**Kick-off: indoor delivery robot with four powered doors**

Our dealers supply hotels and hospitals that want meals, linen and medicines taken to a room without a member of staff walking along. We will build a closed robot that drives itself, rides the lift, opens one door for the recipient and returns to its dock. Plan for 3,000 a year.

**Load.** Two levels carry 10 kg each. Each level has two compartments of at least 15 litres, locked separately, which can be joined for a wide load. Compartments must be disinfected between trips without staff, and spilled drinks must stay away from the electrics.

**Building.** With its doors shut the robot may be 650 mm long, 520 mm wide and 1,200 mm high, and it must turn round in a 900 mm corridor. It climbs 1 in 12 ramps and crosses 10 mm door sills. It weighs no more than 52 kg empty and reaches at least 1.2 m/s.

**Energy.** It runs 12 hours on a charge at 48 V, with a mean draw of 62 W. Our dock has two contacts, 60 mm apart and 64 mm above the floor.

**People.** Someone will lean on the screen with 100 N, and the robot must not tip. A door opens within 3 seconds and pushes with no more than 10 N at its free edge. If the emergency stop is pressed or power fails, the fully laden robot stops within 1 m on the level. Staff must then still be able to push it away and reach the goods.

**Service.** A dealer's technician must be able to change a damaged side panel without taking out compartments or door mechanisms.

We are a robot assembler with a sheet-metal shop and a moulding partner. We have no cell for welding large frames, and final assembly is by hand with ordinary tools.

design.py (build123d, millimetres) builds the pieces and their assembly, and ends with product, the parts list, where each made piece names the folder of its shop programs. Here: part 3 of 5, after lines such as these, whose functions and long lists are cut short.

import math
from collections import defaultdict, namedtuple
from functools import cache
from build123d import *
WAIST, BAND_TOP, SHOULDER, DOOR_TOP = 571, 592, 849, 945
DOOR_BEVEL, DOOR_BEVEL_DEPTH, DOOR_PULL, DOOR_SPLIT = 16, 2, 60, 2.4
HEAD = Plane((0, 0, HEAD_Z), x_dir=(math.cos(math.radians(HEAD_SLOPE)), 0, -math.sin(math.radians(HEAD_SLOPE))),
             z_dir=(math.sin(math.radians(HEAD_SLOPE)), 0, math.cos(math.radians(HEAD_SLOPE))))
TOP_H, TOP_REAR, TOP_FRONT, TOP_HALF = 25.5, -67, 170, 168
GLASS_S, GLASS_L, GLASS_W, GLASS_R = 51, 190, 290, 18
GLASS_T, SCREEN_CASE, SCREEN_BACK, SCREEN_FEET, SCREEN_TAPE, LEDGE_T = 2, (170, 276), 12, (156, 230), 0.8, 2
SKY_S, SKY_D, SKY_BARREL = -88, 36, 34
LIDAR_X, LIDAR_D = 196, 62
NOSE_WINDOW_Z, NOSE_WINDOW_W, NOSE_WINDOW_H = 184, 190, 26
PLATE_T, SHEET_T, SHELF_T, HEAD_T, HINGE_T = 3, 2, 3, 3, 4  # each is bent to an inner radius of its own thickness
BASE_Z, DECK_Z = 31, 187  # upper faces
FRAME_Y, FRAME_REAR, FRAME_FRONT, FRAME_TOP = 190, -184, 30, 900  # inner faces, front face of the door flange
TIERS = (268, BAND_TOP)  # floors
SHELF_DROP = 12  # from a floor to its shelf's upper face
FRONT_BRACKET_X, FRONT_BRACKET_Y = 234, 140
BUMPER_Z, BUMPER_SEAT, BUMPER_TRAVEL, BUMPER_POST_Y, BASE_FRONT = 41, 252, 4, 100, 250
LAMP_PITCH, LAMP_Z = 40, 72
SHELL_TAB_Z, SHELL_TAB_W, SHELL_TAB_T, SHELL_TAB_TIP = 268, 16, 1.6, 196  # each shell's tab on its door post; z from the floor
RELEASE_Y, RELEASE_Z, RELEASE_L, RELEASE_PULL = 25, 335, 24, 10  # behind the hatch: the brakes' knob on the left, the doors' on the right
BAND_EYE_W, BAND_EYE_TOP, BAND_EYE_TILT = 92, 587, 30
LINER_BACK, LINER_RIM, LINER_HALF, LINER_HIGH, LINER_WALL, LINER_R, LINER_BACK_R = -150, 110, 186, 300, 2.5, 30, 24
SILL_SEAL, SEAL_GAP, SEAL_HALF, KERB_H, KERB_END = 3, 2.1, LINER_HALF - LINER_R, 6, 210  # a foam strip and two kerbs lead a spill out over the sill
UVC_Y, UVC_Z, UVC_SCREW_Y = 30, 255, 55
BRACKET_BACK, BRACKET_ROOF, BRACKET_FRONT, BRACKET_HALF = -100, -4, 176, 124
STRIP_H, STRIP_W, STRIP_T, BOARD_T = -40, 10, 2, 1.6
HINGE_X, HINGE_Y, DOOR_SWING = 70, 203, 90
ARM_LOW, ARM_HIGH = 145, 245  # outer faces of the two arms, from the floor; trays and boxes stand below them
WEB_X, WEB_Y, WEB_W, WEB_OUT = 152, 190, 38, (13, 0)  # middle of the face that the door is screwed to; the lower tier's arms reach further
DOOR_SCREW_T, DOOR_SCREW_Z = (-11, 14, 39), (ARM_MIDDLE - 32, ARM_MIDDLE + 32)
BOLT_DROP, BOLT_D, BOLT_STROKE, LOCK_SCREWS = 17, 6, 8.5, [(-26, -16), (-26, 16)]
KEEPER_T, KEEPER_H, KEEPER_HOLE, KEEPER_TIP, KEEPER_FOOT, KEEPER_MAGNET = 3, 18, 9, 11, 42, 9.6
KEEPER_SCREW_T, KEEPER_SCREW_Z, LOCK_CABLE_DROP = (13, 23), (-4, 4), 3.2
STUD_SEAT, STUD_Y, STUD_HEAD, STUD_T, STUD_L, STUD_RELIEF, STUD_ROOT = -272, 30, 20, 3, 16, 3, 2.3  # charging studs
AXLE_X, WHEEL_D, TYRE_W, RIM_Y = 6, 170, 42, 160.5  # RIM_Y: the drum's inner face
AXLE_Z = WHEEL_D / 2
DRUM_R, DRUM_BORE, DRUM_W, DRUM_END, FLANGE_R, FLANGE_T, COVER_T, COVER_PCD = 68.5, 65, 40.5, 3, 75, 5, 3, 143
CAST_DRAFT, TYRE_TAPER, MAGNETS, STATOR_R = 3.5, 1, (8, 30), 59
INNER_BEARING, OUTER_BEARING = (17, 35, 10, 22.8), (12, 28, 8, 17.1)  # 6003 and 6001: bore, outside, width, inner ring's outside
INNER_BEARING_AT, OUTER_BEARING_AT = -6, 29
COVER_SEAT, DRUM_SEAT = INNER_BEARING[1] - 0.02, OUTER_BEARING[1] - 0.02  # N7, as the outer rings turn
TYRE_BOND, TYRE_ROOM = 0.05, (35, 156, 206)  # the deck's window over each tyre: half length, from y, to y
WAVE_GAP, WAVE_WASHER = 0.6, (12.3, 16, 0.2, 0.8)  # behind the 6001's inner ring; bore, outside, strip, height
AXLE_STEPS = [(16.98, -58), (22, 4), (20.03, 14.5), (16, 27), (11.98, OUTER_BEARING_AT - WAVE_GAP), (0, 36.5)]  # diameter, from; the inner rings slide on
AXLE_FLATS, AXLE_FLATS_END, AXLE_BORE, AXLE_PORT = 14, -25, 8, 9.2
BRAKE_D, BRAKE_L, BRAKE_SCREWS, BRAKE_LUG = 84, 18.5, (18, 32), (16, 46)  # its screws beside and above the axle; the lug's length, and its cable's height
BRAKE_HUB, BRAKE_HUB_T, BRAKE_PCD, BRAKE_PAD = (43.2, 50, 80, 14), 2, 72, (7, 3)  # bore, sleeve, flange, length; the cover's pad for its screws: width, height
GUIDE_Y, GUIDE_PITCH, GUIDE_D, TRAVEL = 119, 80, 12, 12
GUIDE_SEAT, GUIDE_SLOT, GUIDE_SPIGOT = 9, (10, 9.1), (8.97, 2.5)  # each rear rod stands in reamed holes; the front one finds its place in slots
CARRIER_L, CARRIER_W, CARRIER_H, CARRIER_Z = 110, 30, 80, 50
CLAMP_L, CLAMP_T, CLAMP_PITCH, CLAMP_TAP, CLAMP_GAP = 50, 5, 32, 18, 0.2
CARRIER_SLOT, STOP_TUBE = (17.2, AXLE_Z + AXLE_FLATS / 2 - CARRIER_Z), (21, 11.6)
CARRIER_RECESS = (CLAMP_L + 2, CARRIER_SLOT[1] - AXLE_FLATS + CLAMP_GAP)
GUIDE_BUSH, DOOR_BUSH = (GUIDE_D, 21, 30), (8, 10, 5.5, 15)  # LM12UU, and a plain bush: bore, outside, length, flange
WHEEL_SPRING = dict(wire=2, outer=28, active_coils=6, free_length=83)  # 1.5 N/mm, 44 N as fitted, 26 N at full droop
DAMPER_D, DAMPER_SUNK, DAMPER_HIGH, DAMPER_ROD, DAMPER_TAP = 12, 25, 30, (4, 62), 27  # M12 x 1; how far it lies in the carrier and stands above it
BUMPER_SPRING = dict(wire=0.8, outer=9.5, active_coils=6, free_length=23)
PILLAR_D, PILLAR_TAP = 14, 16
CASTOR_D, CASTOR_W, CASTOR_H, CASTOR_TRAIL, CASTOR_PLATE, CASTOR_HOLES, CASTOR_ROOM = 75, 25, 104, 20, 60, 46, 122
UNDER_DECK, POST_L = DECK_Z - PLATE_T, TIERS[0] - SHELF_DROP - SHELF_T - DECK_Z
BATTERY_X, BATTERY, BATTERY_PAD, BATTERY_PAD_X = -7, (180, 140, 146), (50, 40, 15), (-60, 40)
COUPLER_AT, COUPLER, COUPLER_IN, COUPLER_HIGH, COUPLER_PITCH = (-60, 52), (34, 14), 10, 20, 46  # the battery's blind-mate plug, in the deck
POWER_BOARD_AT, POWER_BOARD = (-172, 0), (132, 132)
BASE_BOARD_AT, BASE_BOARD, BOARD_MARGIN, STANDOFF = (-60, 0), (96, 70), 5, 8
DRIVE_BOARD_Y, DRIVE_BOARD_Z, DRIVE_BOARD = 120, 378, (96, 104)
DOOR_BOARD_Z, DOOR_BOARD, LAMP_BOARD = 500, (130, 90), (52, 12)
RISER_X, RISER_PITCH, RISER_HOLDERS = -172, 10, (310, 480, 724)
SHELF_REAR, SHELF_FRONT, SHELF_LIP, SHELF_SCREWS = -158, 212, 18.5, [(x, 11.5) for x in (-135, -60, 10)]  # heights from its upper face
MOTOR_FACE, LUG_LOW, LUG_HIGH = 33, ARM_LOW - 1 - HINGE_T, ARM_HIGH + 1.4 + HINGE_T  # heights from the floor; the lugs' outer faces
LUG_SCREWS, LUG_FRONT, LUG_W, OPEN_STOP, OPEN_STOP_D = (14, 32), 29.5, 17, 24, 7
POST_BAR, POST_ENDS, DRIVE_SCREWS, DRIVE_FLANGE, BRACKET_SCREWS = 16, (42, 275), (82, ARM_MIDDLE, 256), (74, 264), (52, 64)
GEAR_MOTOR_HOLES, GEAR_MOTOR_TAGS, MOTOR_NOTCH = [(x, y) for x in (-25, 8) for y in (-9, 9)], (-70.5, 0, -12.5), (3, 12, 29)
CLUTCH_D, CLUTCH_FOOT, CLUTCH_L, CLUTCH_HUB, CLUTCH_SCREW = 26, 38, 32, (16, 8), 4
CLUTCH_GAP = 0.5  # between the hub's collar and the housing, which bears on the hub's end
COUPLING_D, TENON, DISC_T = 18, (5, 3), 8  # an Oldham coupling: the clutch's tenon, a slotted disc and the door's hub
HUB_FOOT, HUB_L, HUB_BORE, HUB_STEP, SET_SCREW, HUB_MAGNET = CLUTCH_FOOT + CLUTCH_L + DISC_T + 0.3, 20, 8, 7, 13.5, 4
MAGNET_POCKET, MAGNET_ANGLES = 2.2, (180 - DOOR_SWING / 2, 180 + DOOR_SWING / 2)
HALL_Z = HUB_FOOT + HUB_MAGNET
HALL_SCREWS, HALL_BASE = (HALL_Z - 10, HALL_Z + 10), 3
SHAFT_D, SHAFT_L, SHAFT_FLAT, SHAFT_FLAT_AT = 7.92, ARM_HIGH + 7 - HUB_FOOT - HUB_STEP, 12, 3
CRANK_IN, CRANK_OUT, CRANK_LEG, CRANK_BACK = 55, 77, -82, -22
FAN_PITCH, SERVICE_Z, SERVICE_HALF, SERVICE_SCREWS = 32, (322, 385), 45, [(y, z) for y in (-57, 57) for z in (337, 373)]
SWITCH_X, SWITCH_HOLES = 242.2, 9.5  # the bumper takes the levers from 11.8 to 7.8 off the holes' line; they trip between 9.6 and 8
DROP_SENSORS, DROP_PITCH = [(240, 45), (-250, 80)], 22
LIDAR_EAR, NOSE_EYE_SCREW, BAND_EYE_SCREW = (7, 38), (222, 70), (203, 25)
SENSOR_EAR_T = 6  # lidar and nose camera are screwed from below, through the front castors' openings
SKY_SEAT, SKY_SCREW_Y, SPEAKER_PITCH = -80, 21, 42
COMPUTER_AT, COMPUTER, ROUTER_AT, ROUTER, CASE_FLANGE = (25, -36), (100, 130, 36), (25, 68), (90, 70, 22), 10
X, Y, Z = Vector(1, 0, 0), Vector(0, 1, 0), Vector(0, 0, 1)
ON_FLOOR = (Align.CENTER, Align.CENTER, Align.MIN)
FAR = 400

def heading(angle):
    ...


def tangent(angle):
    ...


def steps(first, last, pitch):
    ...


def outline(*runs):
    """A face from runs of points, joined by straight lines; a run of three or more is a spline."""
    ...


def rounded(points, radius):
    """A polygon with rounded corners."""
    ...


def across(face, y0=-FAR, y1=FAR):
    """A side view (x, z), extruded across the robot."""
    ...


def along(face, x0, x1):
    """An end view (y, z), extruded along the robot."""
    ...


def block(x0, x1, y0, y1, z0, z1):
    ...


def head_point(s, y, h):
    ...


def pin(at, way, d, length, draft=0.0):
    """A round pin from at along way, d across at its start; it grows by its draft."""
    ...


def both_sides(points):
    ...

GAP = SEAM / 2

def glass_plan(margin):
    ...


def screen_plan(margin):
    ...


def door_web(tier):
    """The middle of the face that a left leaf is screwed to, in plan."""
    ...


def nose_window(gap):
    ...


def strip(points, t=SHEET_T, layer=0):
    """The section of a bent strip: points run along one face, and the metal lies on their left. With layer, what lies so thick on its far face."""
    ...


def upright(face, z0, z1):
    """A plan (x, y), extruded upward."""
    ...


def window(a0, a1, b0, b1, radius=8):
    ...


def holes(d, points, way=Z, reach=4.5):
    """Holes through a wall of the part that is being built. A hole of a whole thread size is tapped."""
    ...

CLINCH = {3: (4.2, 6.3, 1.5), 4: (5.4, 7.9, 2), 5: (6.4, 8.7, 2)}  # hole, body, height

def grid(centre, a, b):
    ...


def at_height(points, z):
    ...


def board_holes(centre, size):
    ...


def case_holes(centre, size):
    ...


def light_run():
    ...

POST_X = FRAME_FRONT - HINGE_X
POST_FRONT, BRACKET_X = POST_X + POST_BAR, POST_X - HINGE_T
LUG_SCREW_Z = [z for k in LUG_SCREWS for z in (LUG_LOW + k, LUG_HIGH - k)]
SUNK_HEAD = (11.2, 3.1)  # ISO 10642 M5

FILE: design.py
def make_door_post():
    """A square bar, stiff in torsion between the two lugs. Their screws are sunk into its back, which lies on the frame's flange."""
    with BuildPart() as post:
        with BuildSketch(Plane.XY.offset(POST_ENDS[0])), Locations((POST_X + POST_BAR / 2, 0)):
            Rectangle(POST_BAR, POST_BAR)
        extrude(amount=POST_ENDS[1] - POST_ENDS[0])
        holes(5, [(POST_X, 0, z) for z in BRACKET_SCREWS + DRIVE_SCREWS], X, POST_BAR)
        holes(4, [(POST_X, 0, z) for z in (*HALL_SCREWS, SHELL_TAB_Z)], X, POST_BAR)
        with Locations(*[Plane((POST_X, 0, z), z_dir=-X) for z in LUG_SCREW_Z]):
            CounterSinkHole(5.5 / 2, SUNK_HEAD[0] / 2, POST_BAR, 90)
    return post.part


def make_motor_bracket():
    with BuildPart() as bracket:
        add(across(strip([(BRACKET_X, BRACKET_SCREWS[1] + 8), (BRACKET_X, MOTOR_FACE), (14, MOTOR_FACE)], HINGE_T), -LUG_W / 2, LUG_W / 2))
        add(upright(window(BRACKET_X + 2 * HINGE_T + 1, 15, -14, 14, 3), MOTOR_FACE, MOTOR_FACE + HINGE_T))
        holes(11, [(0, 0, MOTOR_FACE)])
        holes(3.4, at_height(GEAR_MOTOR_HOLES, MOTOR_FACE))
        holes(5.5, [(BRACKET_X, 0, z) for z in BRACKET_SCREWS], X)
    return bracket.part


def make_door_lug():
    """Its outer face is z = 0. The head of a screw in its tip stops the open door's arm."""
    with BuildPart() as lug:
        add(across(strip([(POST_FRONT, LUG_SCREWS[1] + 7), (POST_FRONT, 0), (LUG_FRONT, 0)], HINGE_T), -LUG_W / 2, LUG_W / 2))
        holes(DOOR_BUSH[1], [(0, 0, 0)])  # H7, for the bush
        holes(4, [(OPEN_STOP, 0, 0)])
        holes(5, [(POST_FRONT, 0, z) for z in LUG_SCREWS], X)
    return lug.part

def door_arm(tier):
    """Two cranked arms, which reach round the side shell's edge, and the web between them, with a wing toward the leaf's free edge."""
    way, run, bend, stop = heading(DOOR_PULL), heading(DOOR_PULL - 90), 2 * HINGE_T, -OPEN_STOP_D / 2
    web = Plane(door_web(tier) - Vector(HINGE_X, HINGE_Y), x_dir=way)
    flat = lambda v: (v.X, v.Y)
    inner, outer = (flat(web.origin - way * bend + run * k * WEB_W / 2) for k in (-1, 1))
    polar = lambda r, angle: flat(heading(angle) * r)
    leg = [(CRANK_BACK, -46), (CRANK_BACK, -14), (-6, 5.5), (7.5, -3.5), (stop, 5 - OPEN_STOP), (stop, -4 - OPEN_STOP)]
    with BuildPart() as arm:
        with BuildSketch(Plane.XY.offset(ARM_LOW), Plane.XY.offset(ARM_HIGH - HINGE_T)):
            with BuildLine():
                Polyline(polar(CRANK_IN, -30), inner, outer, polar(CRANK_OUT, -58))
                RadiusArc(polar(CRANK_OUT, -58), polar(CRANK_OUT, CRANK_LEG - 6), CRANK_OUT)
                Polyline(polar(CRANK_OUT, CRANK_LEG - 6), *leg, polar(CRANK_IN, CRANK_LEG + 8))
                RadiusArc(polar(CRANK_IN, CRANK_LEG + 8), polar(CRANK_IN, -30), -CRANK_IN)
            make_face()
            Circle(8.5)
            Circle(4.05, mode=Mode.SUBTRACT)
        extrude(amount=HINGE_T)
        section = strip([(-bend - 3, ARM_LOW), (0, ARM_LOW), (0, ARM_HIGH), (-bend - 3, ARM_HIGH)], HINGE_T)
        add(web * across(section, -WEB_W / 2, WEB_W / 2) & web * block(-bend, 5, -FAR, FAR, 0, FAR))
        add(web * along(window(-DOOR_SCREW_T[-1] - 6, 0, DOOR_SCREW_Z[0] - 6, DOOR_SCREW_Z[-1] + 6, 4), -HINGE_T, 0))
        holes(3.2, [web.origin + run * t + Z * z for t in DOOR_SCREW_T for z in DOOR_SCREW_Z], way)
    return arm.part


def make_long_door_arm():
    return door_arm(0)


def make_door_arm():
    return door_arm(1)


def make_keeper():
    """The lock's bolt runs along x; the foot is screwed to the leaf. A magnet beside the bolt's hole faces the lock's reed contact."""
    with BuildPart() as keeper:
        add(upright(strip([(KEEPER_SCREW_T[1] + 5, KEEPER_FOOT), (0, KEEPER_FOOT), (0, -KEEPER_TIP)], KEEPER_T), -KEEPER_H / 2, KEEPER_H / 2))
        holes(KEEPER_HOLE, [(0, 0, 0)], X)
        holes(4.1, [(0, KEEPER_MAGNET, 0)], X)
        holes(3.4, [(t, KEEPER_FOOT, z) for t in KEEPER_SCREW_T for z in KEEPER_SCREW_Z], Y)
    return keeper.part


def make_door_shaft():
    with BuildPart() as shaft:
        Cylinder(SHAFT_D / 2, SHAFT_L, align=ON_FLOOR)
        chamfer(shaft.edges().filter_by(GeomType.CIRCLE), 0.5)
        add(block(SHAFT_FLAT_AT, 5, -5, 5, 0, SHAFT_FLAT), mode=Mode.SUBTRACT)  # flat for the set screw
    return shaft.part


def tenon(z, angle):
    """Leaves a tenon across the hub that is being built, from z upward."""
    with Locations(Location((0, 0, z), (0, 0, angle))), GridLocations(0, COUPLING_D + TENON[0], 1, 2):
        Box(COUPLING_D, COUPLING_D, TENON[1], align=ON_FLOOR, mode=Mode.SUBTRACT)


def make_door_hub():
    """The door shaft's hub. A magnet in one of its pockets, left or right, tells the Hall switch that the leaf stands open."""
    r = HUB_BORE / 2
    with BuildPart() as hub:
        with Locations((0, 0, -TENON[1])):
            Cylinder(COUPLING_D / 2, HUB_L + TENON[1], align=ON_FLOOR)
        chamfer(hub.edges().filter_by(GeomType.CIRCLE), 0.5)
        turned([(0, HUB_STEP), (r, HUB_STEP), (r, HUB_L - 0.4), (r + 0.4, HUB_L), (0, HUB_L)], Mode.SUBTRACT)
        tenon(-TENON[1], 0)
        add(pin((0, 0, SET_SCREW), X, 4, COUPLING_D), mode=Mode.SUBTRACT)  # M4
        add([pin(heading(a) * (COUPLING_D / 2 - MAGNET_POCKET) + Z * HUB_MAGNET, heading(a), 4.1, 3) for a in MAGNET_ANGLES], mode=Mode.SUBTRACT)
    return hub.part


def make_coupling_disc():
    """It slides on both tenons, and takes up 1 mm of offset between motor and shaft."""
    with BuildPart() as disc:
        Cylinder(COUPLING_D / 2, DISC_T, align=ON_FLOOR)
        with Locations(Rot(0, 0, 90), Pos(0, 0, DISC_T)):
            Box(COUPLING_D, TENON[0] + 0.05, 2 * (TENON[1] + 0.2), mode=Mode.SUBTRACT)
    return disc.part


# ================================================================ hub motor and suspension: z runs outward along the axle
def turned(profile, mode=Mode.ADD):
    """Revolves a profile of (r, z) about z, in the part that is being built."""
    revolve(Plane.XZ * outline(*[[p] for p in profile]), Axis.Z, mode=mode)


def cast_taper(depth):
    return depth * tangent(CAST_DRAFT)


def drum_outside():
    """As cast, (r, z) from the flange's back to the axis."""
    crown = DRUM_R - (DRUM_W - FLANGE_T) * tangent(TYRE_TAPER)
    return [(DRUM_R + 1, FLANGE_T), (DRUM_R, FLANGE_T + 1), (crown, DRUM_W - 1), (crown - 1, DRUM_W), (24, DRUM_W), (20, DRUM_W + 1.5), (0, DRUM_W + 1.5)]


def drum_floor():
    """As cast, from the bearing's boss to the magnets' ledge."""
    floor, r, boss_end, ledge = DRUM_W - DRUM_END, DRUM_SEAT / 2, OUTER_BEARING_AT - 1, DRUM_BORE - 1.5
    return [(r + 4, boss_end), (r + 4 + cast_taper(floor - boss_end - 1), floor - 1), (r + 5.5, floor), (ledge - 1.5, floor),
            (ledge - cast_taper(floor - MAGNETS[1] - 1), floor - 1), (ledge, MAGNETS[1])]


def make_drum():
    seat, r, boss_end = OUTER_BEARING_AT + OUTER_BEARING[2], DRUM_SEAT / 2, OUTER_BEARING_AT - 1
    with BuildPart() as drum:
        turned([(DRUM_BORE + 0.5, 0), (FLANGE_R, 0), (FLANGE_R, FLANGE_T), *drum_outside(), (0, seat + 1.5), (r - 4, seat + 1.5), (r - 2.5, seat), (r, seat),
                (r, boss_end + 0.5), (r + 0.5, boss_end), *drum_floor(), (DRUM_BORE, MAGNETS[1]), (DRUM_BORE, 0.5)])
        with PolarLocations(COVER_PCD / 2, 6):
            Cylinder(1.5, FLANGE_T, align=ON_FLOOR, mode=Mode.SUBTRACT)  # M3
    return drum.part


SPIGOT_R, SPIGOT_H, COVER_BORE = DRUM_BORE - 0.03, 3, COVER_SEAT / 2 - 3.5
BRAKE_HUB_SCREWS = [tuple(heading(30 + 120 * k) * BRAKE_PCD / 2)[:2] for k in range(3)]


def hub_cover_outside():
    """As cast, from the bore to the rim."""
    r = COVER_SEAT / 2
    return [(r + 3.7, INNER_BEARING_AT - 3), (r + 4, -COVER_T - 1), (r + 5, -COVER_T)]


def hub_cover_inside():
    """As cast, from the spigot over the pad for the brake hub's screws to the bearing's boss."""
    r, top = COVER_SEAT / 2, INNER_BEARING_AT + INNER_BEARING[2]
    flank = [(1.2, 0), (0.3, 0.8), (0, BRAKE_PAD[1])]
    pad = [(BRAKE_PCD / 2 + k * (BRAKE_PAD[0] / 2 + foot), z) for k in (1, -1) for foot, z in flank[::k]]
    return [(SPIGOT_R - 3, SPIGOT_H), (SPIGOT_R - 3.3, 0.8), (SPIGOT_R - 4.1, 0), *pad, (r + 5.2, 0), (r + 4.4, 0.8), (r + 4, top)]


def make_hub_cover():
    r, seat, top = COVER_SEAT / 2, INNER_BEARING_AT, INNER_BEARING_AT + INNER_BEARING[2]
    with BuildPart() as cover:
        turned([(COVER_BORE, seat - 3), *hub_cover_outside(), (FLANGE_R, -COVER_T), (FLANGE_R, 0), (SPIGOT_R, 0), (SPIGOT_R, SPIGOT_H - 0.5), (SPIGOT_R - 0.5, SPIGOT_H),
                *hub_cover_inside(), (r + 0.5, top), (r, top - 0.5), (r, seat), (COVER_BORE, seat)])
        with PolarLocations(COVER_PCD / 2, 6):
            Hole(3.4 / 2)
        holes(3, at_height(BRAKE_HUB_SCREWS, 0))
    return cover.part


def axle_profile():
    """(r, z) from the clamped end to the outer one, with a lead-in at each seat."""
    points, peak = [], max(d for d, _ in AXLE_STEPS)
    for k, ((d, z0), (_, z1)) in enumerate(zip(AXLE_STEPS, AXLE_STEPS[1:])):
        r = d / 2
        points += [(r - 0.5, z0), (r, z0 + 0.5), (r, z1)] if k == 0 else [(r, z0), (r, z1)] if d in (peak, 16) else [(r, z0), (r, z1 - 0.5), (r - 0.5, z1)]
    return points


def make_axle():
    """The stator's seat is knurled, the bearings' seats are ground."""
    first, last = AXLE_STEPS[0][1], AXLE_STEPS[-1][1]
    with BuildPart() as axle:
        turned([(0, first), *axle_profile(), (0, last)])
        turned([(0, first), (AXLE_BORE / 2, first), (AXLE_BORE / 2, AXLE_PORT + 4), (0, AXLE_PORT + 4 + AXLE_BORE / 2 * tangent(20))], Mode.SUBTRACT)  # the leads' way
        add(pin((0, 0, AXLE_PORT), Y, AXLE_BORE, 12), mode=Mode.SUBTRACT)
        add([block(-10, 10, y, y + 4, first, AXLE_FLATS_END) for y in (AXLE_FLATS / 2, -AXLE_FLATS / 2 - 4)], mode=Mode.SUBTRACT)
    return axle.part


def make_carrier():
    """A ball bush is bonded into each end of both bores, flush with the face. The damper is screwed into its top, the brake to its side."""
    with BuildPart() as carrier:
        Box(CARRIER_L, CARRIER_W, CARRIER_H, align=ON_FLOOR)
        for width, depth in (CARRIER_RECESS, CARRIER_SLOT):
            Box(width, CARRIER_W, depth, align=ON_FLOOR, mode=Mode.SUBTRACT)
        with GridLocations(GUIDE_PITCH, 0, 2, 1):
            Hole(GUIDE_BUSH[1] / 2)  # H7
        chamfer([e for e in carrier.edges().filter_by(GeomType.CIRCLE) if round(e.arc_center.Z) in (0, CARRIER_H)], 0.5)
        with Locations((0, 0, CARRIER_RECESS[1])), GridLocations(CLAMP_PITCH, 0, 2, 1):
            Cylinder(3, CLAMP_TAP, align=ON_FLOOR, mode=Mode.SUBTRACT)  # M6
            Cylinder(2.5, CLAMP_TAP + 4, align=ON_FLOOR, mode=Mode.SUBTRACT)
        add([pin(Z * CARRIER_H, -Z, DAMPER_D, DAMPER_TAP), pin(Z * CARRIER_H, -Z, DAMPER_D - 1, DAMPER_TAP + 3)], mode=Mode.SUBTRACT)  # M12 x 1
        holes(4.5, [(k * BRAKE_SCREWS[0], 0, AXLE_Z - CARRIER_Z + BRAKE_SCREWS[1]) for k in (-1, 1)], Y, CARRIER_W)
    return carrier.part


def make_axle_clamp():
    with BuildPart() as clamp:
        with BuildSketch():
            RectangleRounded(CLAMP_L, CARRIER_W - 2, 3)
            with GridLocations(CLAMP_PITCH, 0, 2, 1):
                Circle(6.6 / 2, mode=Mode.SUBTRACT)
        extrude(amount=CLAMP_T)
    return clamp.part


def tap_ends(low, high):
    """An M6 thread in each end of the rod that is being built."""
    for z, way in ((low, Z), (high, -Z)):
        add([pin((0, 0, z), way, 6, PILLAR_TAP), pin((0, 0, z), way, 5, PILLAR_TAP + 4)], mode=Mode.SUBTRACT)


def tapped_rod(d, length):
    with BuildPart() as rod:
        Cylinder(d / 2, length, align=ON_FLOOR)
        chamfer(rod.edges().filter_by(GeomType.CIRCLE), 0.5)
        tap_ends(0, length)
    return rod.part


def make_pillar():
    return tapped_rod(PILLAR_D, UNDER_DECK - BASE_Z)


def make_post():
    return tapped_rod(PILLAR_D, POST_L)


def guide_rod_end():
    """(r, z) from the spigot's end to the shaft; the shoulder is z = 0."""
    r, reach = GUIDE_SPIGOT[0] / 2, GUIDE_SPIGOT[1]
    return [(r - 0.3, reach), (r, reach - 0.3), (r, 0), (GUIDE_D / 2 - 0.4, 0), (GUIDE_D / 2, -0.4)]


def make_guide_rod():
    """Hardened shaft, h6."""
    length, reach = UNDER_DECK - BASE_Z, GUIDE_SPIGOT[1]
    with BuildPart() as rod:
        turned([(0, -reach), *[(r, -z) for r, z in guide_rod_end()], *[(r, length + z) for r, z in guide_rod_end()[::-1]], (0, length + reach)])
        tap_ends(-reach, length + reach)
    return rod.part


def sleeve(outer, bore, length):
    with BuildPart() as tube:
        Cylinder(outer / 2, length, align=ON_FLOOR)
        Hole(bore / 2)
    return tube.part


CARRIER_TOP = CARRIER_Z + CARRIER_H
LOWER_STOP_L, UPPER_STOP_L = CARRIER_Z - TRAVEL - BASE_Z, UNDER_DECK - CARRIER_TOP - TRAVEL


def make_lower_stop():
    return sleeve(*STOP_TUBE, LOWER_STOP_L)


def make_upper_stop():
    return sleeve(*STOP_TUBE, UPPER_STOP_L)


def coil(spring, length):
    return sleeve(spring["outer"], spring["outer"] - 2 * spring["wire"], length)


def make_wheel_spring():
    return coil(WHEEL_SPRING, UNDER_DECK - CARRIER_TOP)


def make_bumper_spring():
    return coil(BUMPER_SPRING, BUMPER_SEAT - FRONT_BRACKET_X)


def make_charging_stud():
    """Its head's underside is z = 0; the M6 shank points to -z."""
    with BuildPart() as stud:
        turned([(0, -STUD_L), (STUD_ROOT, -STUD_L), (3, 3 - STUD_ROOT - STUD_L), (3, -STUD_RELIEF), (STUD_ROOT, -STUD_RELIEF), (STUD_ROOT, 0), (STUD_HEAD / 2, 0),
                (STUD_HEAD / 2, STUD_T - 0.5), (STUD_HEAD / 2 - 0.5, STUD_T), (0, STUD_T)])
    return stud.part


# ================================================================ circuit boards, bare
def bare_board(size, screws=None):
    with BuildPart() as board:
        with BuildSketch():
            RectangleRounded(*size, 2)
            with Locations(*(screws or board_holes((0, 0), size))):
                Circle(1.6, mode=Mode.SUBTRACT)
        extrude(amount=BOARD_T)
    return board.part


LAMP_HOLES = [(k * LAMP_PITCH / 2, 0) for k in (-1, 1)]


def make_power_board():
    return bare_board(POWER_BOARD)


def make_drive_board():
    return bare_board(DRIVE_BOARD)


def make_base_board():
    return bare_board(BASE_BOARD)


def make_door_board():
    return bare_board(DOOR_BOARD)


def make_lamp_board():
    return bare_board(LAMP_BOARD, LAMP_HOLES)


# ================================================================ bought: fasteners and small standard parts
BUTTON_HEADS = {3: (5.7, 1.65, 2), 4: (7.6, 2.2, 2.5), 5: (9.5, 2.75, 3), 6: (10.5, 3.3, 4)}  # ISO 7380: head, height, key
CAP_HEADS = {2: (3.8, 1.5), 4: (OPEN_STOP_D, 3)}  # ISO 4762: head, key
PAN_HEADS = {2.9: (5.5, 2.41)}


def key_socket(af, top, depth):
    hexagon = outline(*[[tuple(heading(60 * k) * af / math.sqrt(3))[:2]] for k in range(6)])
    add(upright(hexagon, top - depth, top), mode=Mode.SUBTRACT)


def shank(d, length):
    return [(0, -length), (0.38 * d, -length), (d / 2, 0.12 * d - length), (d / 2, 0)]


@cache
def button_screw(d, length):
    head, high, key = BUTTON_HEADS[d]
    with BuildPart() as screw:
        revolve(Plane.XZ * outline(*[[p] for p in shank(d, length)], [(head / 2, 0)], [(head / 2, 0.15 * high), (0.38 * head, 0.7 * high), (0.2 * head, high)], [(0, high)]), Axis.Z)
        key_socket(key, high, 0.6 * high)
    return screw.part


def make_flange_screw():
    with BuildPart() as screw:
        add(button_screw(6, 12))
        Cylinder(13.6 / 2, 1.2, align=ON_FLOOR)
    return screw.part


@cache
def tapping_screw(d, length):
    head, high = PAN_HEADS[d]
    with BuildPart() as screw:
        turned([(0, -length), (0.1 * d, -length), (d / 2, 0.8 * d - length), (d / 2, 0), (head / 2, 0), (head / 2, 0.58 * high), (0.33 * head, high), (0, high)])
        with Locations(Pos(0, 0, high), Pos(0, 0, high) * Rot(0, 0, 90)):
            Box(0.5 * head, 0.12 * head, high, mode=Mode.SUBTRACT)
    return screw.part


@cache
def cap_screw(d, length):
    head, key = CAP_HEADS[d]
    with BuildPart() as screw:
        turned([*shank(d, length), (head / 2, 0), (head / 2, d), (0, d)])
        key_socket(key, d, 0.55 * d)
    return screw.part


@cache
def make_sunk_screw():
    (head, deep), (*tip, _) = SUNK_HEAD, shank(5, 20)
    with BuildPart() as screw:
        turned([*tip, (2.5, -deep), (head / 2, 0), (0, 0)])
        key_socket(3, 0, 2)
    return screw.part


@cache
def make_set_screw():
    with BuildPart() as screw:
        turned([*shank(4, 5), (0, 0)])
        key_socket(2, 0, 2)
    return screw.part


def make_shoulder_screw():
    with BuildPart() as screw:
        turned([(0, -9.5), (2, -9.5), (2.5, -9), (2.5, -2.4), (1.93, -2.4), (1.93, 0), (3, 0), (3, 20), (5, 20), (5, 24.5), (0, 24.5)])
        key_socket(3, 24.5, 2.4)
    return screw.part


def hex_nut(d, af, high):
    with BuildPart() as nut:
        with BuildSketch():
            RegularPolygon(af / 2, 6, major_radius=False)
            Circle(d / 2, mode=Mode.SUBTRACT)
        extrude(amount=high)
    return nut.part


def revolved(profile):
    with BuildPart() as part:
        turned(profile)
    return part.part


def ring(bore, outer, z0, z1):
    return revolved([(bore / 2, z0), (outer / 2, z0), (outer / 2, z1), (bore / 2, z1)])


@cache
def press_nut(d):
    hole, outside, high = CLINCH[d]
    return revolved([(d / 2, -0.9), (hole / 2, -0.9), (hole / 2, 0), (outside / 2, 0), (outside / 2, high), (d / 2, high)])


def make_ring_terminal():
    """The wire leaves along x."""
    with BuildPart() as terminal:
        with BuildSketch():
            Circle(6)
            Rectangle(12, 3.4, align=(Align.MIN, Align.CENTER))
            Circle(3.2, mode=Mode.SUBTRACT)
        extrude(amount=0.8)
        add(pin((11, 0, 2), X, 4.9, 10.5))
    return terminal.part


def make_cable_holder():
    """Its sticky face is x = 0."""
    reach = RISER_X - FRAME_REAR
    with BuildPart() as holder:
        with BuildSketch():
            add(window(0, reach + 5, -4 * RISER_PITCH, 4 * RISER_PITCH, 2))
            with Locations((reach, 0)), GridLocations(0, RISER_PITCH, 1, 7):
                Circle(2.2, mode=Mode.SUBTRACT)
                Rectangle(6, 1.2, align=(Align.MIN, Align.CENTER), mode=Mode.SUBTRACT)
        extrude(amount=8, both=True)
    return holder.part


def make_battery_pad():
    with BuildPart() as pad:
        Box(*BATTERY_PAD, align=ON_FLOOR)
    return pad.part


BUFFER_SEAT = 5.6


def make_buffer():
    return revolved([(2.65, 0), (12.5, 0), (10.7, -18), (9, -20), (5.5, -20), (5.5, -BUFFER_SEAT), (6.3, -BUFFER_SEAT), (6.3, 1 - BUFFER_SEAT), (2.65, 1 - BUFFER_SEAT)])


@cache
def make_standoff():
    with BuildPart() as standoff:
        with BuildSketch():
            RegularPolygon(5.5 / 2, 6, major_radius=False)
        extrude(amount=STANDOFF)
        turned([(0, -6), (1.2, -6), (1.5, -5.7), (1.5, -0.75), (1.2, -0.75), (1.2, 0), (0, 0)])
        add(pin((0, 0, STANDOFF), -Z, 3, 6), mode=Mode.SUBTRACT)
    return standoff.part


def grommet(bore, hole, flange, panel):
    a, b, c = bore / 2, hole / 2, flange / 2
    with BuildPart() as rubber:
        add(revolved([(a, -panel - 2), (c, -panel - 2), (c, -panel), (b, -panel), (b, 0), (c, 0), (c, 2), (a, 2)]))
        fillet(rubber.edges().filter_by(GeomType.CIRCLE).group_by(SortBy.RADIUS)[-1], 0.8)
    return rubber.part


def make_guide_bush():
    """Its seals lie a little inside the sleeve."""
    a, b, length = GUIDE_BUSH[0] / 2 + 0.02, GUIDE_BUSH[1] / 2 - 0.01, GUIDE_BUSH[2]
    end = [(a, 0.6), (b - 1.8, 0.6), (b - 1.8, 0), (b - 0.4, 0), (b, 0.4)]
    return revolved([*end, *[(r, length - z) for r, z in end[::-1]]])


def make_wave_washer():
    bore, outer, t, high = WAVE_WASHER
    with BuildPart() as washer:
        for start in (0, 180):
            for angle in steps(start, start + 180, 15):
                rise = t / 2 + (high - t) * (1 - heading(3 * angle).X) / 2
                with BuildSketch(Plane(heading(angle) * (bore + outer) / 4 + Z * rise, heading(angle), heading(angle + 90))):
                    Rectangle((outer - bore) / 2, t)
            loft()
    return washer.part


def flanged_bush(bore, outer, length, flange):
    return revolved([(bore / 2, 1 - length), (outer / 2 - 0.4, 1 - length), (outer / 2, 1.8 - length), (outer / 2, 0), (flange / 2, 0), (flange / 2, 1), (bore / 2, 1)])


def bearing_ring(bearing, inner):
    bore, outer, width, shoulder = bearing
    seat, race, lead = (bore / 2, shoulder / 2, 0.3) if inner else (outer / 2, shoulder / 2 + 0.28, -0.3)
    return revolved([(seat + lead, 0), (race, 0), (race, width), (seat + lead, width), (seat, width - 0.3), (seat, 0.3)])


def rubber_foot(high):
    return revolved([(0, -high), (8.4, -high), (10, 0), (0, 0)])


# ================================================================ bought: motors and wheels
STATOR_WEB, STATOR_SLOTS, POLES, READER_R, READER_PITCH = (17, 21), 27, 30, 27, 16
AIR_GAP, MAGNET_T, MAGNET_GAP = 0.5, 2, 1  # the hub motor's magnets: off the stator, thick, and apart


@cache
def make_stator():
    """Laminated, 27 wound teeth on a pressed web, with three Hall sensors in its slots."""
    low, high, hub = *MAGNETS, (AXLE_STEPS[2][1], AXLE_STEPS[3][1])
    with BuildPart() as stator:
        turned([(10, hub[0] + 0.5), (10.5, hub[0]), (16, hub[0]), (16, STATOR_WEB[0]), (36, STATOR_WEB[0]), (36, low), (41, low), (41, high), (36, high), (36, STATOR_WEB[1]), (16, STATOR_WEB[1]),
                (16, hub[1]), (10, hub[1])])
        with BuildSketch(Plane.XY.offset(low)):
            Circle(STATOR_R)
            Circle(STATOR_R - 3, mode=Mode.SUBTRACT)
            with PolarLocations(STATOR_R, STATOR_SLOTS, start_angle=180 / STATOR_SLOTS):
                Rectangle(10, 2.4, mode=Mode.SUBTRACT)
        extrude(amount=high - low)
        with BuildSketch(*[Plane(heading(360 * k / STATOR_SLOTS) * 40 + Z * (low + high) / 2, Z, heading(360 * k / STATOR_SLOTS)) for k in range(STATOR_SLOTS)]):
            SlotOverall(high - low + 8, 8.6)  # a coil
        extrude(amount=STATOR_R - 42.5)
        holes(2, [(k * READER_PITCH / 2, -READER_R, STATOR_WEB[0] + 2) for k in (-1, 1)])
    return stator.part


@cache
def make_magnet_ring():
    """Thirty magnets in a steel ring."""
    with BuildPart() as rotor:
        with BuildSketch(Plane.XY.offset(MAGNETS[0])):
            Circle(DRUM_BORE - 0.05)
            Circle(STATOR_R + AIR_GAP, mode=Mode.SUBTRACT)
            with PolarLocations(STATOR_R, POLES):
                Rectangle(2 * (AIR_GAP + MAGNET_T), MAGNET_GAP, mode=Mode.SUBTRACT)
        extrude(amount=MAGNETS[1] - MAGNETS[0])
        chamfer(rotor.edges().filter_by(GeomType.CIRCLE).group_by(SortBy.RADIUS)[-1], 0.5)
    return rotor.part


def make_encoder_reader():
    with BuildPart() as reader:
        add([block(-11, 11, -READER_R - 4, -READER_R + 4, STATOR_WEB[0] - 6, STATOR_WEB[0]), block(-5, 5, -READER_R - 4, -READER_R + 4, 4, STATOR_WEB[0])])
        holes(2.3, [(k * READER_PITCH / 2, -READER_R, STATOR_WEB[0] - 3) for k in (-1, 1)])
    return reader.part


@cache
def make_tyre():
    low, high, r = DRUM_W + 1 - TYRE_W, DRUM_W + 1, WHEEL_D / 2
    with BuildPart() as tyre:
        with BuildSketch(Plane.XZ) as section:
            seat = [(radius + TYRE_BOND, z) for radius, z in drum_outside()[2::-1]]
            Polygon((FLANGE_R + 0.2, low), (r, low), (r, high), (seat[0][0], high), *seat, (FLANGE_R + 0.2, FLANGE_T), align=None)
            fillet(section.vertices().group_by(Axis.X)[-1], 8)
            with Locations(*[(r, (low + high) / 2 + k * 6) for k in (-1, 1)]):
                Rectangle(3, 2, mode=Mode.SUBTRACT)
        revolve(axis=Axis.Z)
    return tyre.part


BRAKE_BACK = GUIDE_Y + CARRIER_W / 2 - RIM_Y
BRAKE_HOLES = [(k * BRAKE_SCREWS[0], BRAKE_SCREWS[1], BRAKE_BACK) for k in (-1, 1)]


@cache
def make_brake():
    """In the hub motor's frame. Springs press its disc; the coil, or a pull on the cable in its lug, frees it. The axle centres it."""
    front, floor, bore = BRAKE_BACK + BRAKE_L, -COVER_T - BRAKE_HUB[3] - 0.5, AXLE_STEPS[0][0] / 2 + 0.04
    with BuildPart() as brake:
        turned([(bore, BRAKE_BACK), (BRAKE_D / 2 - 0.5, BRAKE_BACK), (BRAKE_D / 2, BRAKE_BACK + 0.5), (BRAKE_D / 2, front - 0.5), (BRAKE_D / 2 - 0.5, front),
                (BRAKE_HUB[1] / 2 + 0.8, front), (BRAKE_HUB[1] / 2 + 0.3, front - 0.5), (BRAKE_HUB[1] / 2 + 0.3, floor), (bore + 0.5, floor), (bore, floor - 0.5)])
        add(upright(window(-BRAKE_LUG[0] / 2, BRAKE_LUG[0] / 2, BRAKE_D / 2 - 4, BRAKE_LUG[1] + 4, 2), BRAKE_BACK + 1, front - 2))
        add([pin(p, Z, 4, 8) for p in BRAKE_HOLES], mode=Mode.SUBTRACT)
    return brake.part


@cache
def make_brake_hub():
    """It sits on the hub cover's boss, and drives the brake's disc."""
    (bore, outside, flange), end, face = (d / 2 for d in BRAKE_HUB[:3]), -COVER_T - BRAKE_HUB[3], -COVER_T - BRAKE_HUB_T
    with BuildPart() as hub:
        turned([(bore + 1.2, -COVER_T), (flange, -COVER_T), (flange, face), (outside, face), (outside, end + 0.5), (outside - 0.5, end), (bore, end), (bore, -COVER_T - 1.2)])
        holes(3.4, at_height(BRAKE_HUB_SCREWS, -COVER_T))
    return hub.part


def make_damper():
    """The carrier's top is z = 0."""
    with BuildPart() as damper:
        turned([(0, -DAMPER_SUNK), (DAMPER_D / 2 - 0.6, -DAMPER_SUNK), (DAMPER_D / 2, 0.6 - DAMPER_SUNK), (DAMPER_D / 2, DAMPER_HIGH), (0, DAMPER_HIGH)])
        with BuildSketch():
            RegularPolygon(7, 6, major_radius=False)
        extrude(amount=4)
        add(pin(Z * (2 - DAMPER_SUNK), Z, DAMPER_ROD[0] + 0.1, DAMPER_SUNK + DAMPER_HIGH), mode=Mode.SUBTRACT)
    return damper.part


def make_damper_rod():
    """It hangs from z = 0 by an M4 screw in its end."""
    d, length = DAMPER_ROD
    with BuildPart() as rod:
        add(pin((0, 0, 0), -Z, d, length))
        with BuildSketch():
            RegularPolygon(4, 6, major_radius=False)
        extrude(amount=-8)
        add(pin((0, 0, 0), -Z, 4, 6), mode=Mode.SUBTRACT)
    return rod.part


CASTOR_PLATE_T, CASTOR_AXLE = 2.5, (-CASTOR_TRAIL, 0, CASTOR_D / 2 - CASTOR_H)


@cache
def make_castor_plate():
    """Its upper face is z = 0."""
    with BuildPart() as plate:
        with BuildSketch():
            RectangleRounded(CASTOR_PLATE, CASTOR_PLATE, 6)
            with GridLocations(CASTOR_HOLES, CASTOR_HOLES, 2, 2):
                Circle(5.5 / 2, mode=Mode.SUBTRACT)
        extrude(amount=-CASTOR_PLATE_T)
        turned([(0, -17), (9, -17), (9, -14.1), (5, -14.1), (5, -7), (21, -7), (23, -CASTOR_PLATE_T), (0, -CASTOR_PLATE_T)])  # ball race and king pin
    return plate.part


@cache
def make_castor_fork():
    x, _, z = CASTOR_AXLE
    with BuildPart() as fork:
        turned([(5.05, -14), (24, -14), (24, -10), (21, -7.05), (5.05, -7.05)])
        leg = rounded([(18, -12), (-18, -12), (x - 11, z + 4), (x - 6, z - 9), (x + 8, z - 9)], 4)
        add([across(leg, y, y + 2.5) for y in (-16, 13.5)])
        add(pin((x, -18, z), Y, 8, 36))
    return fork.part


@cache
def make_castor_wheel():
    half, r = CASTOR_W / 2, CASTOR_D / 2
    with BuildPart() as wheel:
        with BuildSketch(Plane.XZ) as section:
            side = [(4.05, half + 0.8), (9, half + 0.8), (11, 5), (r - 13, 5), (r - 11, half), (r, half)]
            Polygon(*[(a, -b) for a, b in side], *side[::-1], align=None)
            fillet(section.vertices().group_by(Axis.X)[-1], 7)
        revolve(axis=Axis.Z)
    return wheel.part


@cache
def make_gear_motor():
    """Its mounting face is z = 0."""
    with BuildPart() as case:
        add(upright(window(-31.5, 14.5, -16, 16, 3), -25, 0))
        add([pin((-31.5, 0, -12.5), -X, 24.4, 31), pin((-62.5, 0, -12.5), -X, 9.8, 2.4), pin((0, 0, 0), Z, 10, 0.8)])
        add([block(GEAR_MOTOR_TAGS[0], -62, y - 0.25, y + 0.25, -13.9, -11.1) for y in (-8, 8)])
        add([pin((0, 0, 1), -Z, 6.1, 27), *[pin((x, y, 0), -Z, 3, 5) for x, y in GEAR_MOTOR_HOLES]], mode=Mode.SUBTRACT)
    return case.part


@cache
def make_gear_motor_shaft():
    with BuildPart() as shaft:
        add(pin((0, 0, -25), Z, 6, 39))
        chamfer(shaft.edges().filter_by(GeomType.CIRCLE), 0.4)
        add(block(2.5, 4, -3, 3, 3, 14), mode=Mode.SUBTRACT)
    return shaft.part


@cache
def make_clutch_hub():
    """For the gear motor's 6 mm D shaft. Its upper part carries the inner plates."""
    d, high = CLUTCH_HUB
    with BuildPart() as hub:
        turned([(0, 0), (d / 2, 0), (d / 2, high), (5, high), (5, CLUTCH_L - 8), (0, CLUTCH_L - 8)])
        add(pin((0, 0, 0), Z, 6.04, 11) & block(-4, 2.52, -4, 4, 0, 11), mode=Mode.SUBTRACT)
        add(pin(Z * CLUTCH_SCREW, X, 4, d), mode=Mode.SUBTRACT)  # M4
    return hub.part


@cache
def make_clutch():
    """Its housing holds the outer plates and their springs, which the nut at its foot sets. Its tenon drives the coupling's disc."""
    r, foot, neck = CLUTCH_D / 2, CLUTCH_HUB[1] + CLUTCH_GAP, COUPLING_D / 2
    with BuildPart() as housing:
        turned([(5.03, foot), (r - 0.5, foot), (r, foot + 0.5), (r, foot + 5), (r - 1.5, foot + 5), (r - 1.5, foot + 7), (r, foot + 7), (r, CLUTCH_L - 3), (neck, CLUTCH_L - 2),
                (neck, CLUTCH_L + TENON[1] - 0.5), (neck - 0.5, CLUTCH_L + TENON[1]), (0, CLUTCH_L + TENON[1]), (0, CLUTCH_L - 8), (5.03, CLUTCH_L - 8)])
        tenon(CLUTCH_L, 90)
    return housing.part


LOCK_FACE, LOCK_BACK, LOCK_FLANGE = -3, -41, 2


@cache
def make_lock():
    """It hangs from z = 0. A spring shoots the bolt along x; the coil draws it back, and so does a cable on its lug.
    A switch that the fully shot bolt closes lies in series with a reed contact in its face."""
    with BuildPart() as case:
        add([upright(window(LOCK_BACK, LOCK_FACE, -10, 10, 2), -BOLT_DROP - 9, 0), upright(window(-33, -19, -21, 21, 3), -LOCK_FLANGE, 0)])
        add(pin((LOCK_FACE, 0, -BOLT_DROP), -X, BOLT_D + 0.1, 24 + BOLT_STROKE), mode=Mode.SUBTRACT)
        add(block(LOCK_FACE - 24 - BOLT_STROKE, LOCK_FACE - 20.9, -1.1, 1.1, -BOLT_DROP, -1.4), mode=Mode.SUBTRACT)
        add(pin((LOCK_BACK, 0, -LOCK_CABLE_DROP), X, 3.2, 8), mode=Mode.SUBTRACT)
        holes(4.5, at_height(LOCK_SCREWS, 0))
    return case.part


@cache
def make_lock_bolt():
    with BuildPart() as bolt:
        add(pin((LOCK_FACE - 24, 0, -BOLT_DROP), X, BOLT_D, 24.5 + BOLT_STROKE))
        chamfer(bolt.edges().group_by(Axis.X)[-1], 1)
        add(block(LOCK_FACE - 24, LOCK_FACE - 21, -1, 1, -BOLT_DROP, -1.6))  # the release cable's lug
    return bolt.part


@cache
def make_fan():
    with BuildPart() as fan:
        with BuildSketch():
            RectangleRounded(40, 40, 3.4)
            Circle(37.4 / 2, mode=Mode.SUBTRACT)
            with GridLocations(FAN_PITCH, FAN_PITCH, 2, 2):
                Circle(3.5 / 2, mode=Mode.SUBTRACT)
        extrude(amount=10)
        Cylinder(10.5, 9.5, align=ON_FLOOR)
        with PolarLocations(14.5, 3):
            Box(10, 3.8, 2, align=ON_FLOOR)
        with PolarLocations(14, 7):
            with Locations(Pos(0, 0, 6) * Rot(38, 0, 0)):
                Box(8, 8, 0.8)
    return fan.part


# ================================================================ bought: sensors and electrics
def make_battery():
    """Its socket lies in its top, with a lead-in."""
    with BuildPart() as pack:
        Box(*BATTERY, align=ON_FLOOR)
        fillet(pack.edges(), 4)
        with BuildSketch(Plane.XY.offset(BATTERY[2])):
            with Locations((COUPLER_AT[0] - BATTERY_X, COUPLER_AT[1])):
                RectangleRounded(COUPLER[0] + 0.4, COUPLER[1] + 0.4, 2.2)
        extrude(amount=-COUPLER_IN - 1, mode=Mode.SUBTRACT)
        chamfer(pack.faces().sort_by(Axis.Z)[-1].inner_wires()[0].edges(), 1.5)
    return pack.part

def make_battery_plug():
    """Its flange lies on z = 0. The contacts float in their shell, and find the socket as the pack is lifted in."""
    with BuildPart() as coupler:
        with BuildSketch(Plane.XY.offset(COUPLER_HIGH)):
            RectangleRounded(*COUPLER, 2)
        extrude(amount=BASE_Z - PLATE_T + BATTERY[2] - COUPLER_IN - DECK_Z - COUPLER_HIGH)
        chamfer(coupler.faces().sort_by(Axis.Z)[0].edges(), 1.5)
        with BuildSketch():
            RectangleRounded(COUPLER_PITCH + 9, COUPLER[1] + 4, 3)
            with GridLocations(COUPLER_PITCH, 0, 2, 1):
                Circle(3.4 / 2, mode=Mode.SUBTRACT)
        extrude(amount=3)
    return coupler.part


def flanged_case(size, screws):
    """A case that stands on z = 0, with a flange at each end."""
    with BuildPart(mode=Mode.PRIVATE) as case:
        with BuildSketch():
            RectangleRounded(*size[:2], 4)
        extrude(amount=size[2])
        with BuildSketch():
            RectangleRounded(size[0] + 2 * CASE_FLANGE, size[1] - 4, 4)
            with Locations(*screws):
                Circle(3.4 / 2, mode=Mode.SUBTRACT)
        extrude(amount=SHEET_T)
    return case.part


def make_computer():
    with BuildPart() as computer:
        add(flanged_case(COMPUTER, case_holes((0, 0), COMPUTER)))
        with Locations((0, 0, COMPUTER[2])), GridLocations(0, 8, 1, 15):
            Box(COMPUTER[0], 5, 20, mode=Mode.SUBTRACT)  # cooling fins
        with Locations((-COMPUTER[0] / 2, 0, 14), (COMPUTER[0] / 2, 0, 14)), GridLocations(0, 22, 1, 5):
            Box(4, 13, 6, mode=Mode.SUBTRACT)  # sockets
    return computer.part


def make_router():
    with BuildPart() as router:
        add(flanged_case(ROUTER, case_holes((0, 0), ROUTER)[::3]))
        add([pin((x, ROUTER[1] / 2 - 8, ROUTER[2]), Z, 8, 50) for x in (-10, 30)])  # aerials
    return router.part


DROP_HOLES, DROP_H = [(0, k * DROP_PITCH / 2) for k in (-1, 1)], 12


def make_drop_sensor():
    with BuildPart() as sensor:
        with BuildSketch():
            RectangleRounded(14, DROP_PITCH + 8, 2)
        extrude(amount=DROP_H)
        add(pin((0, 0, 0), -Z, 8, 2.5))
        add([pin(p, Z, 3, 6) for p in at_height(DROP_HOLES, 0)], mode=Mode.SUBTRACT)
    return sensor.part


LIDAR_BASE_H, LIDAR_TOP = 22, 46.5


def make_lidar_base():
    with BuildPart() as base:
        turned([(0, 0), (LIDAR_D / 2, 0), (LIDAR_D / 2, LIDAR_BASE_H - 1), (LIDAR_D / 2 - 1, LIDAR_BASE_H), (5.05, LIDAR_BASE_H), (5.05, 6), (0, 6)])
        with BuildSketch():
            with Locations((LIDAR_EAR[0], 0)):
                SlotCenterToCenter(2 * LIDAR_EAR[1], 10, rotation=90)
        extrude(amount=SENSOR_EAR_T)
        holes(3, at_height(both_sides([LIDAR_EAR]), SENSOR_EAR_T / 2))
    return base.part


def make_lidar_head():
    with BuildPart() as head:
        turned([(0, 6), (5, 6), (5, LIDAR_BASE_H + 0.5), (22, LIDAR_BASE_H + 0.5), (22, LIDAR_TOP - 2), (20, LIDAR_TOP), (0, LIDAR_TOP)])
        add([pin((17, y, (LIDAR_BASE_H + LIDAR_TOP) / 2 + 1), X, 11, 6) for y in (-7, 7)], mode=Mode.SUBTRACT)  # sender and receiver
    return head.part


def make_nose_camera():
    with BuildPart() as camera:
        add(along(window(-NOSE_WINDOW_W / 2 - 2, NOSE_WINDOW_W / 2 + 2, NOSE_WINDOW_Z - 14, NOSE_WINDOW_Z + 14, 4), 241, 262))
        add(along(nose_window(0.4), 262, 267))
        add([block(NOSE_EYE_SCREW[0] - 6, 242, y - 7, y + 7, DECK_Z, DECK_Z + SENSOR_EAR_T) for y in (-NOSE_EYE_SCREW[1], NOSE_EYE_SCREW[1])])
        add([pin((266.5, y, NOSE_WINDOW_Z), X, 10, 1) for y in (-38, 0, 38)], mode=Mode.SUBTRACT)
        holes(3, at_height(both_sides([NOSE_EYE_SCREW]), DECK_Z + SENSOR_EAR_T / 2))
    return camera.part


def make_band_camera():
    """It looks down at the floor from half a metre ahead on, and sees a stair in time to stop from full speed."""
    seat, half, low, high, back, front = TIERS[1] - SHELF_DROP, BAND_EYE_W / 2 - 0.4, WAIST + 2.4, BAND_EYE_TOP - 0.4, SHELF_FRONT + 2, 245
    chin = front - (high - low) * tangent(BAND_EYE_TILT)
    with BuildPart() as camera:
        add([across(outline([(back, low)], [(chin, low)], [(front, high)], [(back, high)]), -half, half), block(BAND_EYE_SCREW[0] - 6, back + 1, -31, 31, seat, seat + 3)])
        holes(8, [((front + chin) / 2, y, (low + high) / 2) for y in (-25, 0, 25)], X.rotate(Axis.Y, BAND_EYE_TILT), 0.5)
        holes(3.4, at_height(both_sides([BAND_EYE_SCREW]), seat))
    return camera.part


SKY_TOP = head_point(TOP_REAR, 0, TOP_H).Z - 0.5


def make_sky_camera():
    with BuildPart() as camera:
        add(pin(head_point(SKY_S, 0, BRACKET_ROOF + 6), HEAD.z_dir, SKY_BARREL, 30))
        split(bisect_by=Plane.XY.offset(SKY_TOP), keep=Keep.BOTTOM)
        add(HEAD * block(SKY_SEAT - 10, SKY_SEAT + 8, -SKY_SCREW_Y - 5, SKY_SCREW_Y + 5, BRACKET_ROOF, BRACKET_ROOF + 8))
        add(pin((head_point(SKY_S, 0, 16).X, 0, SKY_TOP), -Z, 14, 1), mode=Mode.SUBTRACT)
        add([pin(head_point(SKY_SEAT, side * SKY_SCREW_Y, BRACKET_ROOF), HEAD.z_dir, 3, 6) for side in (-1, 1)], mode=Mode.SUBTRACT)
    return camera.part


def make_camera_sleeve():
    """The bezel squeezes it by a seventh."""
    with BuildPart() as seal:
        add(HEAD * Pos(SKY_S, 0, 0) * ring(SKY_BARREL, SKY_D + 0.35, BRACKET_ROOF + 8, 40))
        split(bisect_by=Plane.XY.offset(SKY_TOP), keep=Keep.BOTTOM)
    return seal.part


def make_screen():
    """In the head's frame. 11.6 inch, with an active area of 256 x 144. Its feet take a hand's push down to the head bracket."""
    with BuildPart() as screen:
        add([upright(glass_plan(0), TOP_H - GLASS_T, TOP_H), upright(screen_plan(0), SCREEN_BACK, TOP_H - GLASS_T)])
        add([pin(p, Z, 10, SCREEN_BACK - BRACKET_ROOF) for p in at_height(grid((GLASS_S, 0), *SCREEN_FEET), BRACKET_ROOF)])
    return screen.part


def make_screen_tape():
    with BuildPart() as tape:
        with BuildSketch(Plane.XY.offset(TOP_H - GLASS_T)):
            add(glass_plan(GAP - LEDGE_T / 2))
            add(screen_plan(1), mode=Mode.SUBTRACT)
        extrude(amount=-SCREEN_TAPE)
    return tape.part


def make_light_strip():
    """In the head's frame. It lies on the rail's outer face, and shines outward."""
    with BuildPart() as tape:
        with BuildSketch(Plane.XY.offset(STRIP_H)):
            add(strip(light_run(), SHEET_T, STRIP_T))
        extrude(amount=STRIP_W / 2, both=True)
    return tape.part


def make_sill_seal():
    """The floor is z = 0. It sticks on the sill's rear edge, and the liner's rim squeezes it by 30%."""
    with BuildPart() as seal:
        add(block(LINER_RIM + SEAL_GAP - SILL_SEAL, LINER_RIM + SEAL_GAP, -SEAL_HALF, SEAL_HALF, -SILL_SEAL, 0))
    return seal.part


@cache
def make_speaker():
    """Its flange's face is z = 0, and it sounds toward +z."""
    with BuildPart() as speaker:
        with BuildSketch():
            RectangleRounded(52, 52, 5)
            with GridLocations(SPEAKER_PITCH, SPEAKER_PITCH, 2, 2):
                Circle(3.4 / 2, mode=Mode.SUBTRACT)
        extrude(amount=-2)
        turned([(0, -34), (19, -34), (20, -31), (20, -20), (23, -2), (0, -2)])
        turned([(0, -9), (8, -12), (19, -1), (22, -1), (22, 0), (0, 0)], Mode.SUBTRACT)
    return speaker.part


def collared_sensor(d, collar):
    """Its face is z = 0. It is bonded into a wall's hole of diameter d from behind, up to its collar."""
    r = d / 2 - 0.1
    return revolved([(0, -13), (r - 1, -13), (r - 1, -collar - 3), (r + 2, -collar - 3), (r + 2, -collar), (r, -collar), (r, -0.5), (r - 0.5, 0), (r - 2, 0), (r - 2.3, -0.4), (0, -0.4)])


def make_hall_switch():
    with BuildPart() as switch:
        add([block(POST_FRONT, POST_FRONT + HALL_BASE, -5, 5, HALL_SCREWS[0] - 5, HALL_SCREWS[1] + 5), block(POST_FRONT, -COUPLING_D / 2 - 2, -5, 5, HALL_Z - 5, HALL_Z + 5)])
        holes(4.5, [(POST_FRONT, 0, z) for z in HALL_SCREWS], X)
    return switch.part


UVC_BACK = LINER_BACK - 13


def make_uvc_module():
    with BuildPart() as module:
        add(along(window(-UVC_SCREW_Y - 7, UVC_SCREW_Y + 7, UVC_Z - 12, UVC_Z + 12, 3), UVC_BACK, UVC_BACK + 3))
        add([pin((UVC_BACK, side * UVC_Y, UVC_Z), X, 13.6, 15) for side in (-1, 1)])
        holes(3.4, [(UVC_BACK, side * UVC_SCREW_Y, UVC_Z) for side in (-1, 1)], X)
    return module.part


LEVER_HINGE, LEVER, SWITCH_T = (-8.6, 7.6, 3.2), (16, 0.3, 3.6), 6.4
LEVER_REST = math.degrees(math.asin((BASE_FRONT + BUMPER_TRAVEL - SWITCH_X - LEVER_HINGE[1] - LEVER[1] / 2) / LEVER[0]))  # it lies against the bumper's rib


def make_microswitch():
    with BuildPart() as case:
        add([block(-9.9, 9.9, -2.9, 7.3, 0, SWITCH_T), *[block(x - 0.25, x + 0.25, -9.3, -2, 1.6, 4.8) for x in (-8, 0.8, 8)]])
        add([pin((k * SWITCH_HOLES / 2, 0, 0), Z, 2.35, SWITCH_T) for k in (-1, 1)], mode=Mode.SUBTRACT)
        with Locations(LEVER_HINGE):
            Cylinder(0.65, 3.8, mode=Mode.SUBTRACT)
    return case.part


def make_microswitch_lever():
    with BuildPart() as lever:
        with Locations(Location(LEVER_HINGE, (0, 0, LEVER_REST))):
            Cylinder(0.6, LEVER[2])
            with Locations((LEVER[0] / 2, 0, 0)):
                Box(*LEVER)
    return lever.part


def make_stop_body():
    """Its collar's seat is z = 0."""
    return revolved([(0, -9.5), (8, -9.5), (8, 0), (10, 0), (10, 4), (9, 5), (6.7, 5), (6.7, 0), (0, 0)])


def make_stop_head():
    with BuildPart() as head:
        turned([(0, 4), (6.6, 4), (6.6, 13), (15, 13), (15, 27), (0, 27)])
        fillet(head.edges().group_by(Axis.Z)[-1].filter_by(GeomType.CIRCLE), 3)
        with PolarLocations(16.5, 12):
            Cylinder(2.5, 60, mode=Mode.SUBTRACT)  # flutes, to twist it free by
    return head.part


def make_stop_contacts():
    with BuildPart() as contacts:
        add([upright(window(-10, 10, -10, 10, 2), -15.5, -9.5), *[block(x - 4.25, x + 4.25, -8.9, 8.9, -28, -15) for x in (-4.4, 4.4)]])
        with Locations((0, 0, -31)), GridLocations(8.8, 13.3, 2, 2):
            Box(2.8, 0.5, 6)
    return contacts.part


def make_main_switch():
    with BuildPart() as switch:
        add([block(-10.5, 10.5, -7.5, 7.5, 0, 2), block(-9.5, 9.5, -6.35, 6.35, -11, 0), *[block(x - 0.4, x + 0.4, -2.4, 2.4, -17.1, -11) for x in (-3.5, 3.5)]])
        add(across(outline([(-8.3, 2)], [(8.3, 2)], [(8.3, 5.09)], [(-8.3, 3.08)]), -5, 5))
    return switch.part


def make_release_body():
    """Its flange lies on z = 0, and its cables leave at the back."""
    return revolved([(0, -RELEASE_L), (7.5, -RELEASE_L), (8, 0.5 - RELEASE_L), (8, 0), (9.5, 0), (9.5, 1.5), (9, 2), (4.05, 2), (4.05, 4 - RELEASE_L), (0, 4 - RELEASE_L)])


def release_knob(keyed):
    """Pulled out, it stands in the hatch's way."""
    with BuildPart() as knob:
        turned([(0, 4 - RELEASE_L), (4, 4 - RELEASE_L), (4, 2), (6, 2), (6, 7), (9, 9), (9, 13), (8, 14), (0, 14)])
        if keyed:
            add(block(-0.9, 0.9, -3.5, 3.5, 4, 14), mode=Mode.SUBTRACT)
    return knob.part


def make_charge_socket():
    """GX16; the panel's back is z = 0."""
    with BuildPart() as socket:
        turned([(0, -7.5), (8, -7.5), (8, -2.5), (9.5, -2.5), (9.5, 0), (8, 0), (8, 11.5), (6.6, 11.5), (6.6, 1), (0, 1)])
        add([pin((x, 0, -12), Z, 2, 21.5) for x in (-3.8, 3.8)])
    return socket.part


# ================================================================ where each copy stands, and the order of assembly
# Every machine screw and set screw is coated with medium thread locker; the coat is left out
places, bodies = defaultdict(list), defaultdict(list, frame=[])
order, joins, joints, stops, springs, followers, drives = [], [], [], [], [], [], []
SIDES = {1: "left", -1: "right"}
TIER_NAMES = ("lower", "upper")


def copy(piece, at=Location(), body="frame"):
    """Stands one more copy of a piece in the robot, and returns its name."""
    places[piece].append(at.location if isinstance(at, Plane) else at)
    bodies[body].append(f"{piece}-{len(places[piece])}")
    return bodies[body][-1]


def copies(piece, points, body="frame"):
    return [copy(piece, Pos(p), body) for p in points]


def numbers(v):
    return [round(a, 3) + 0.0 for a in Vector(v)]
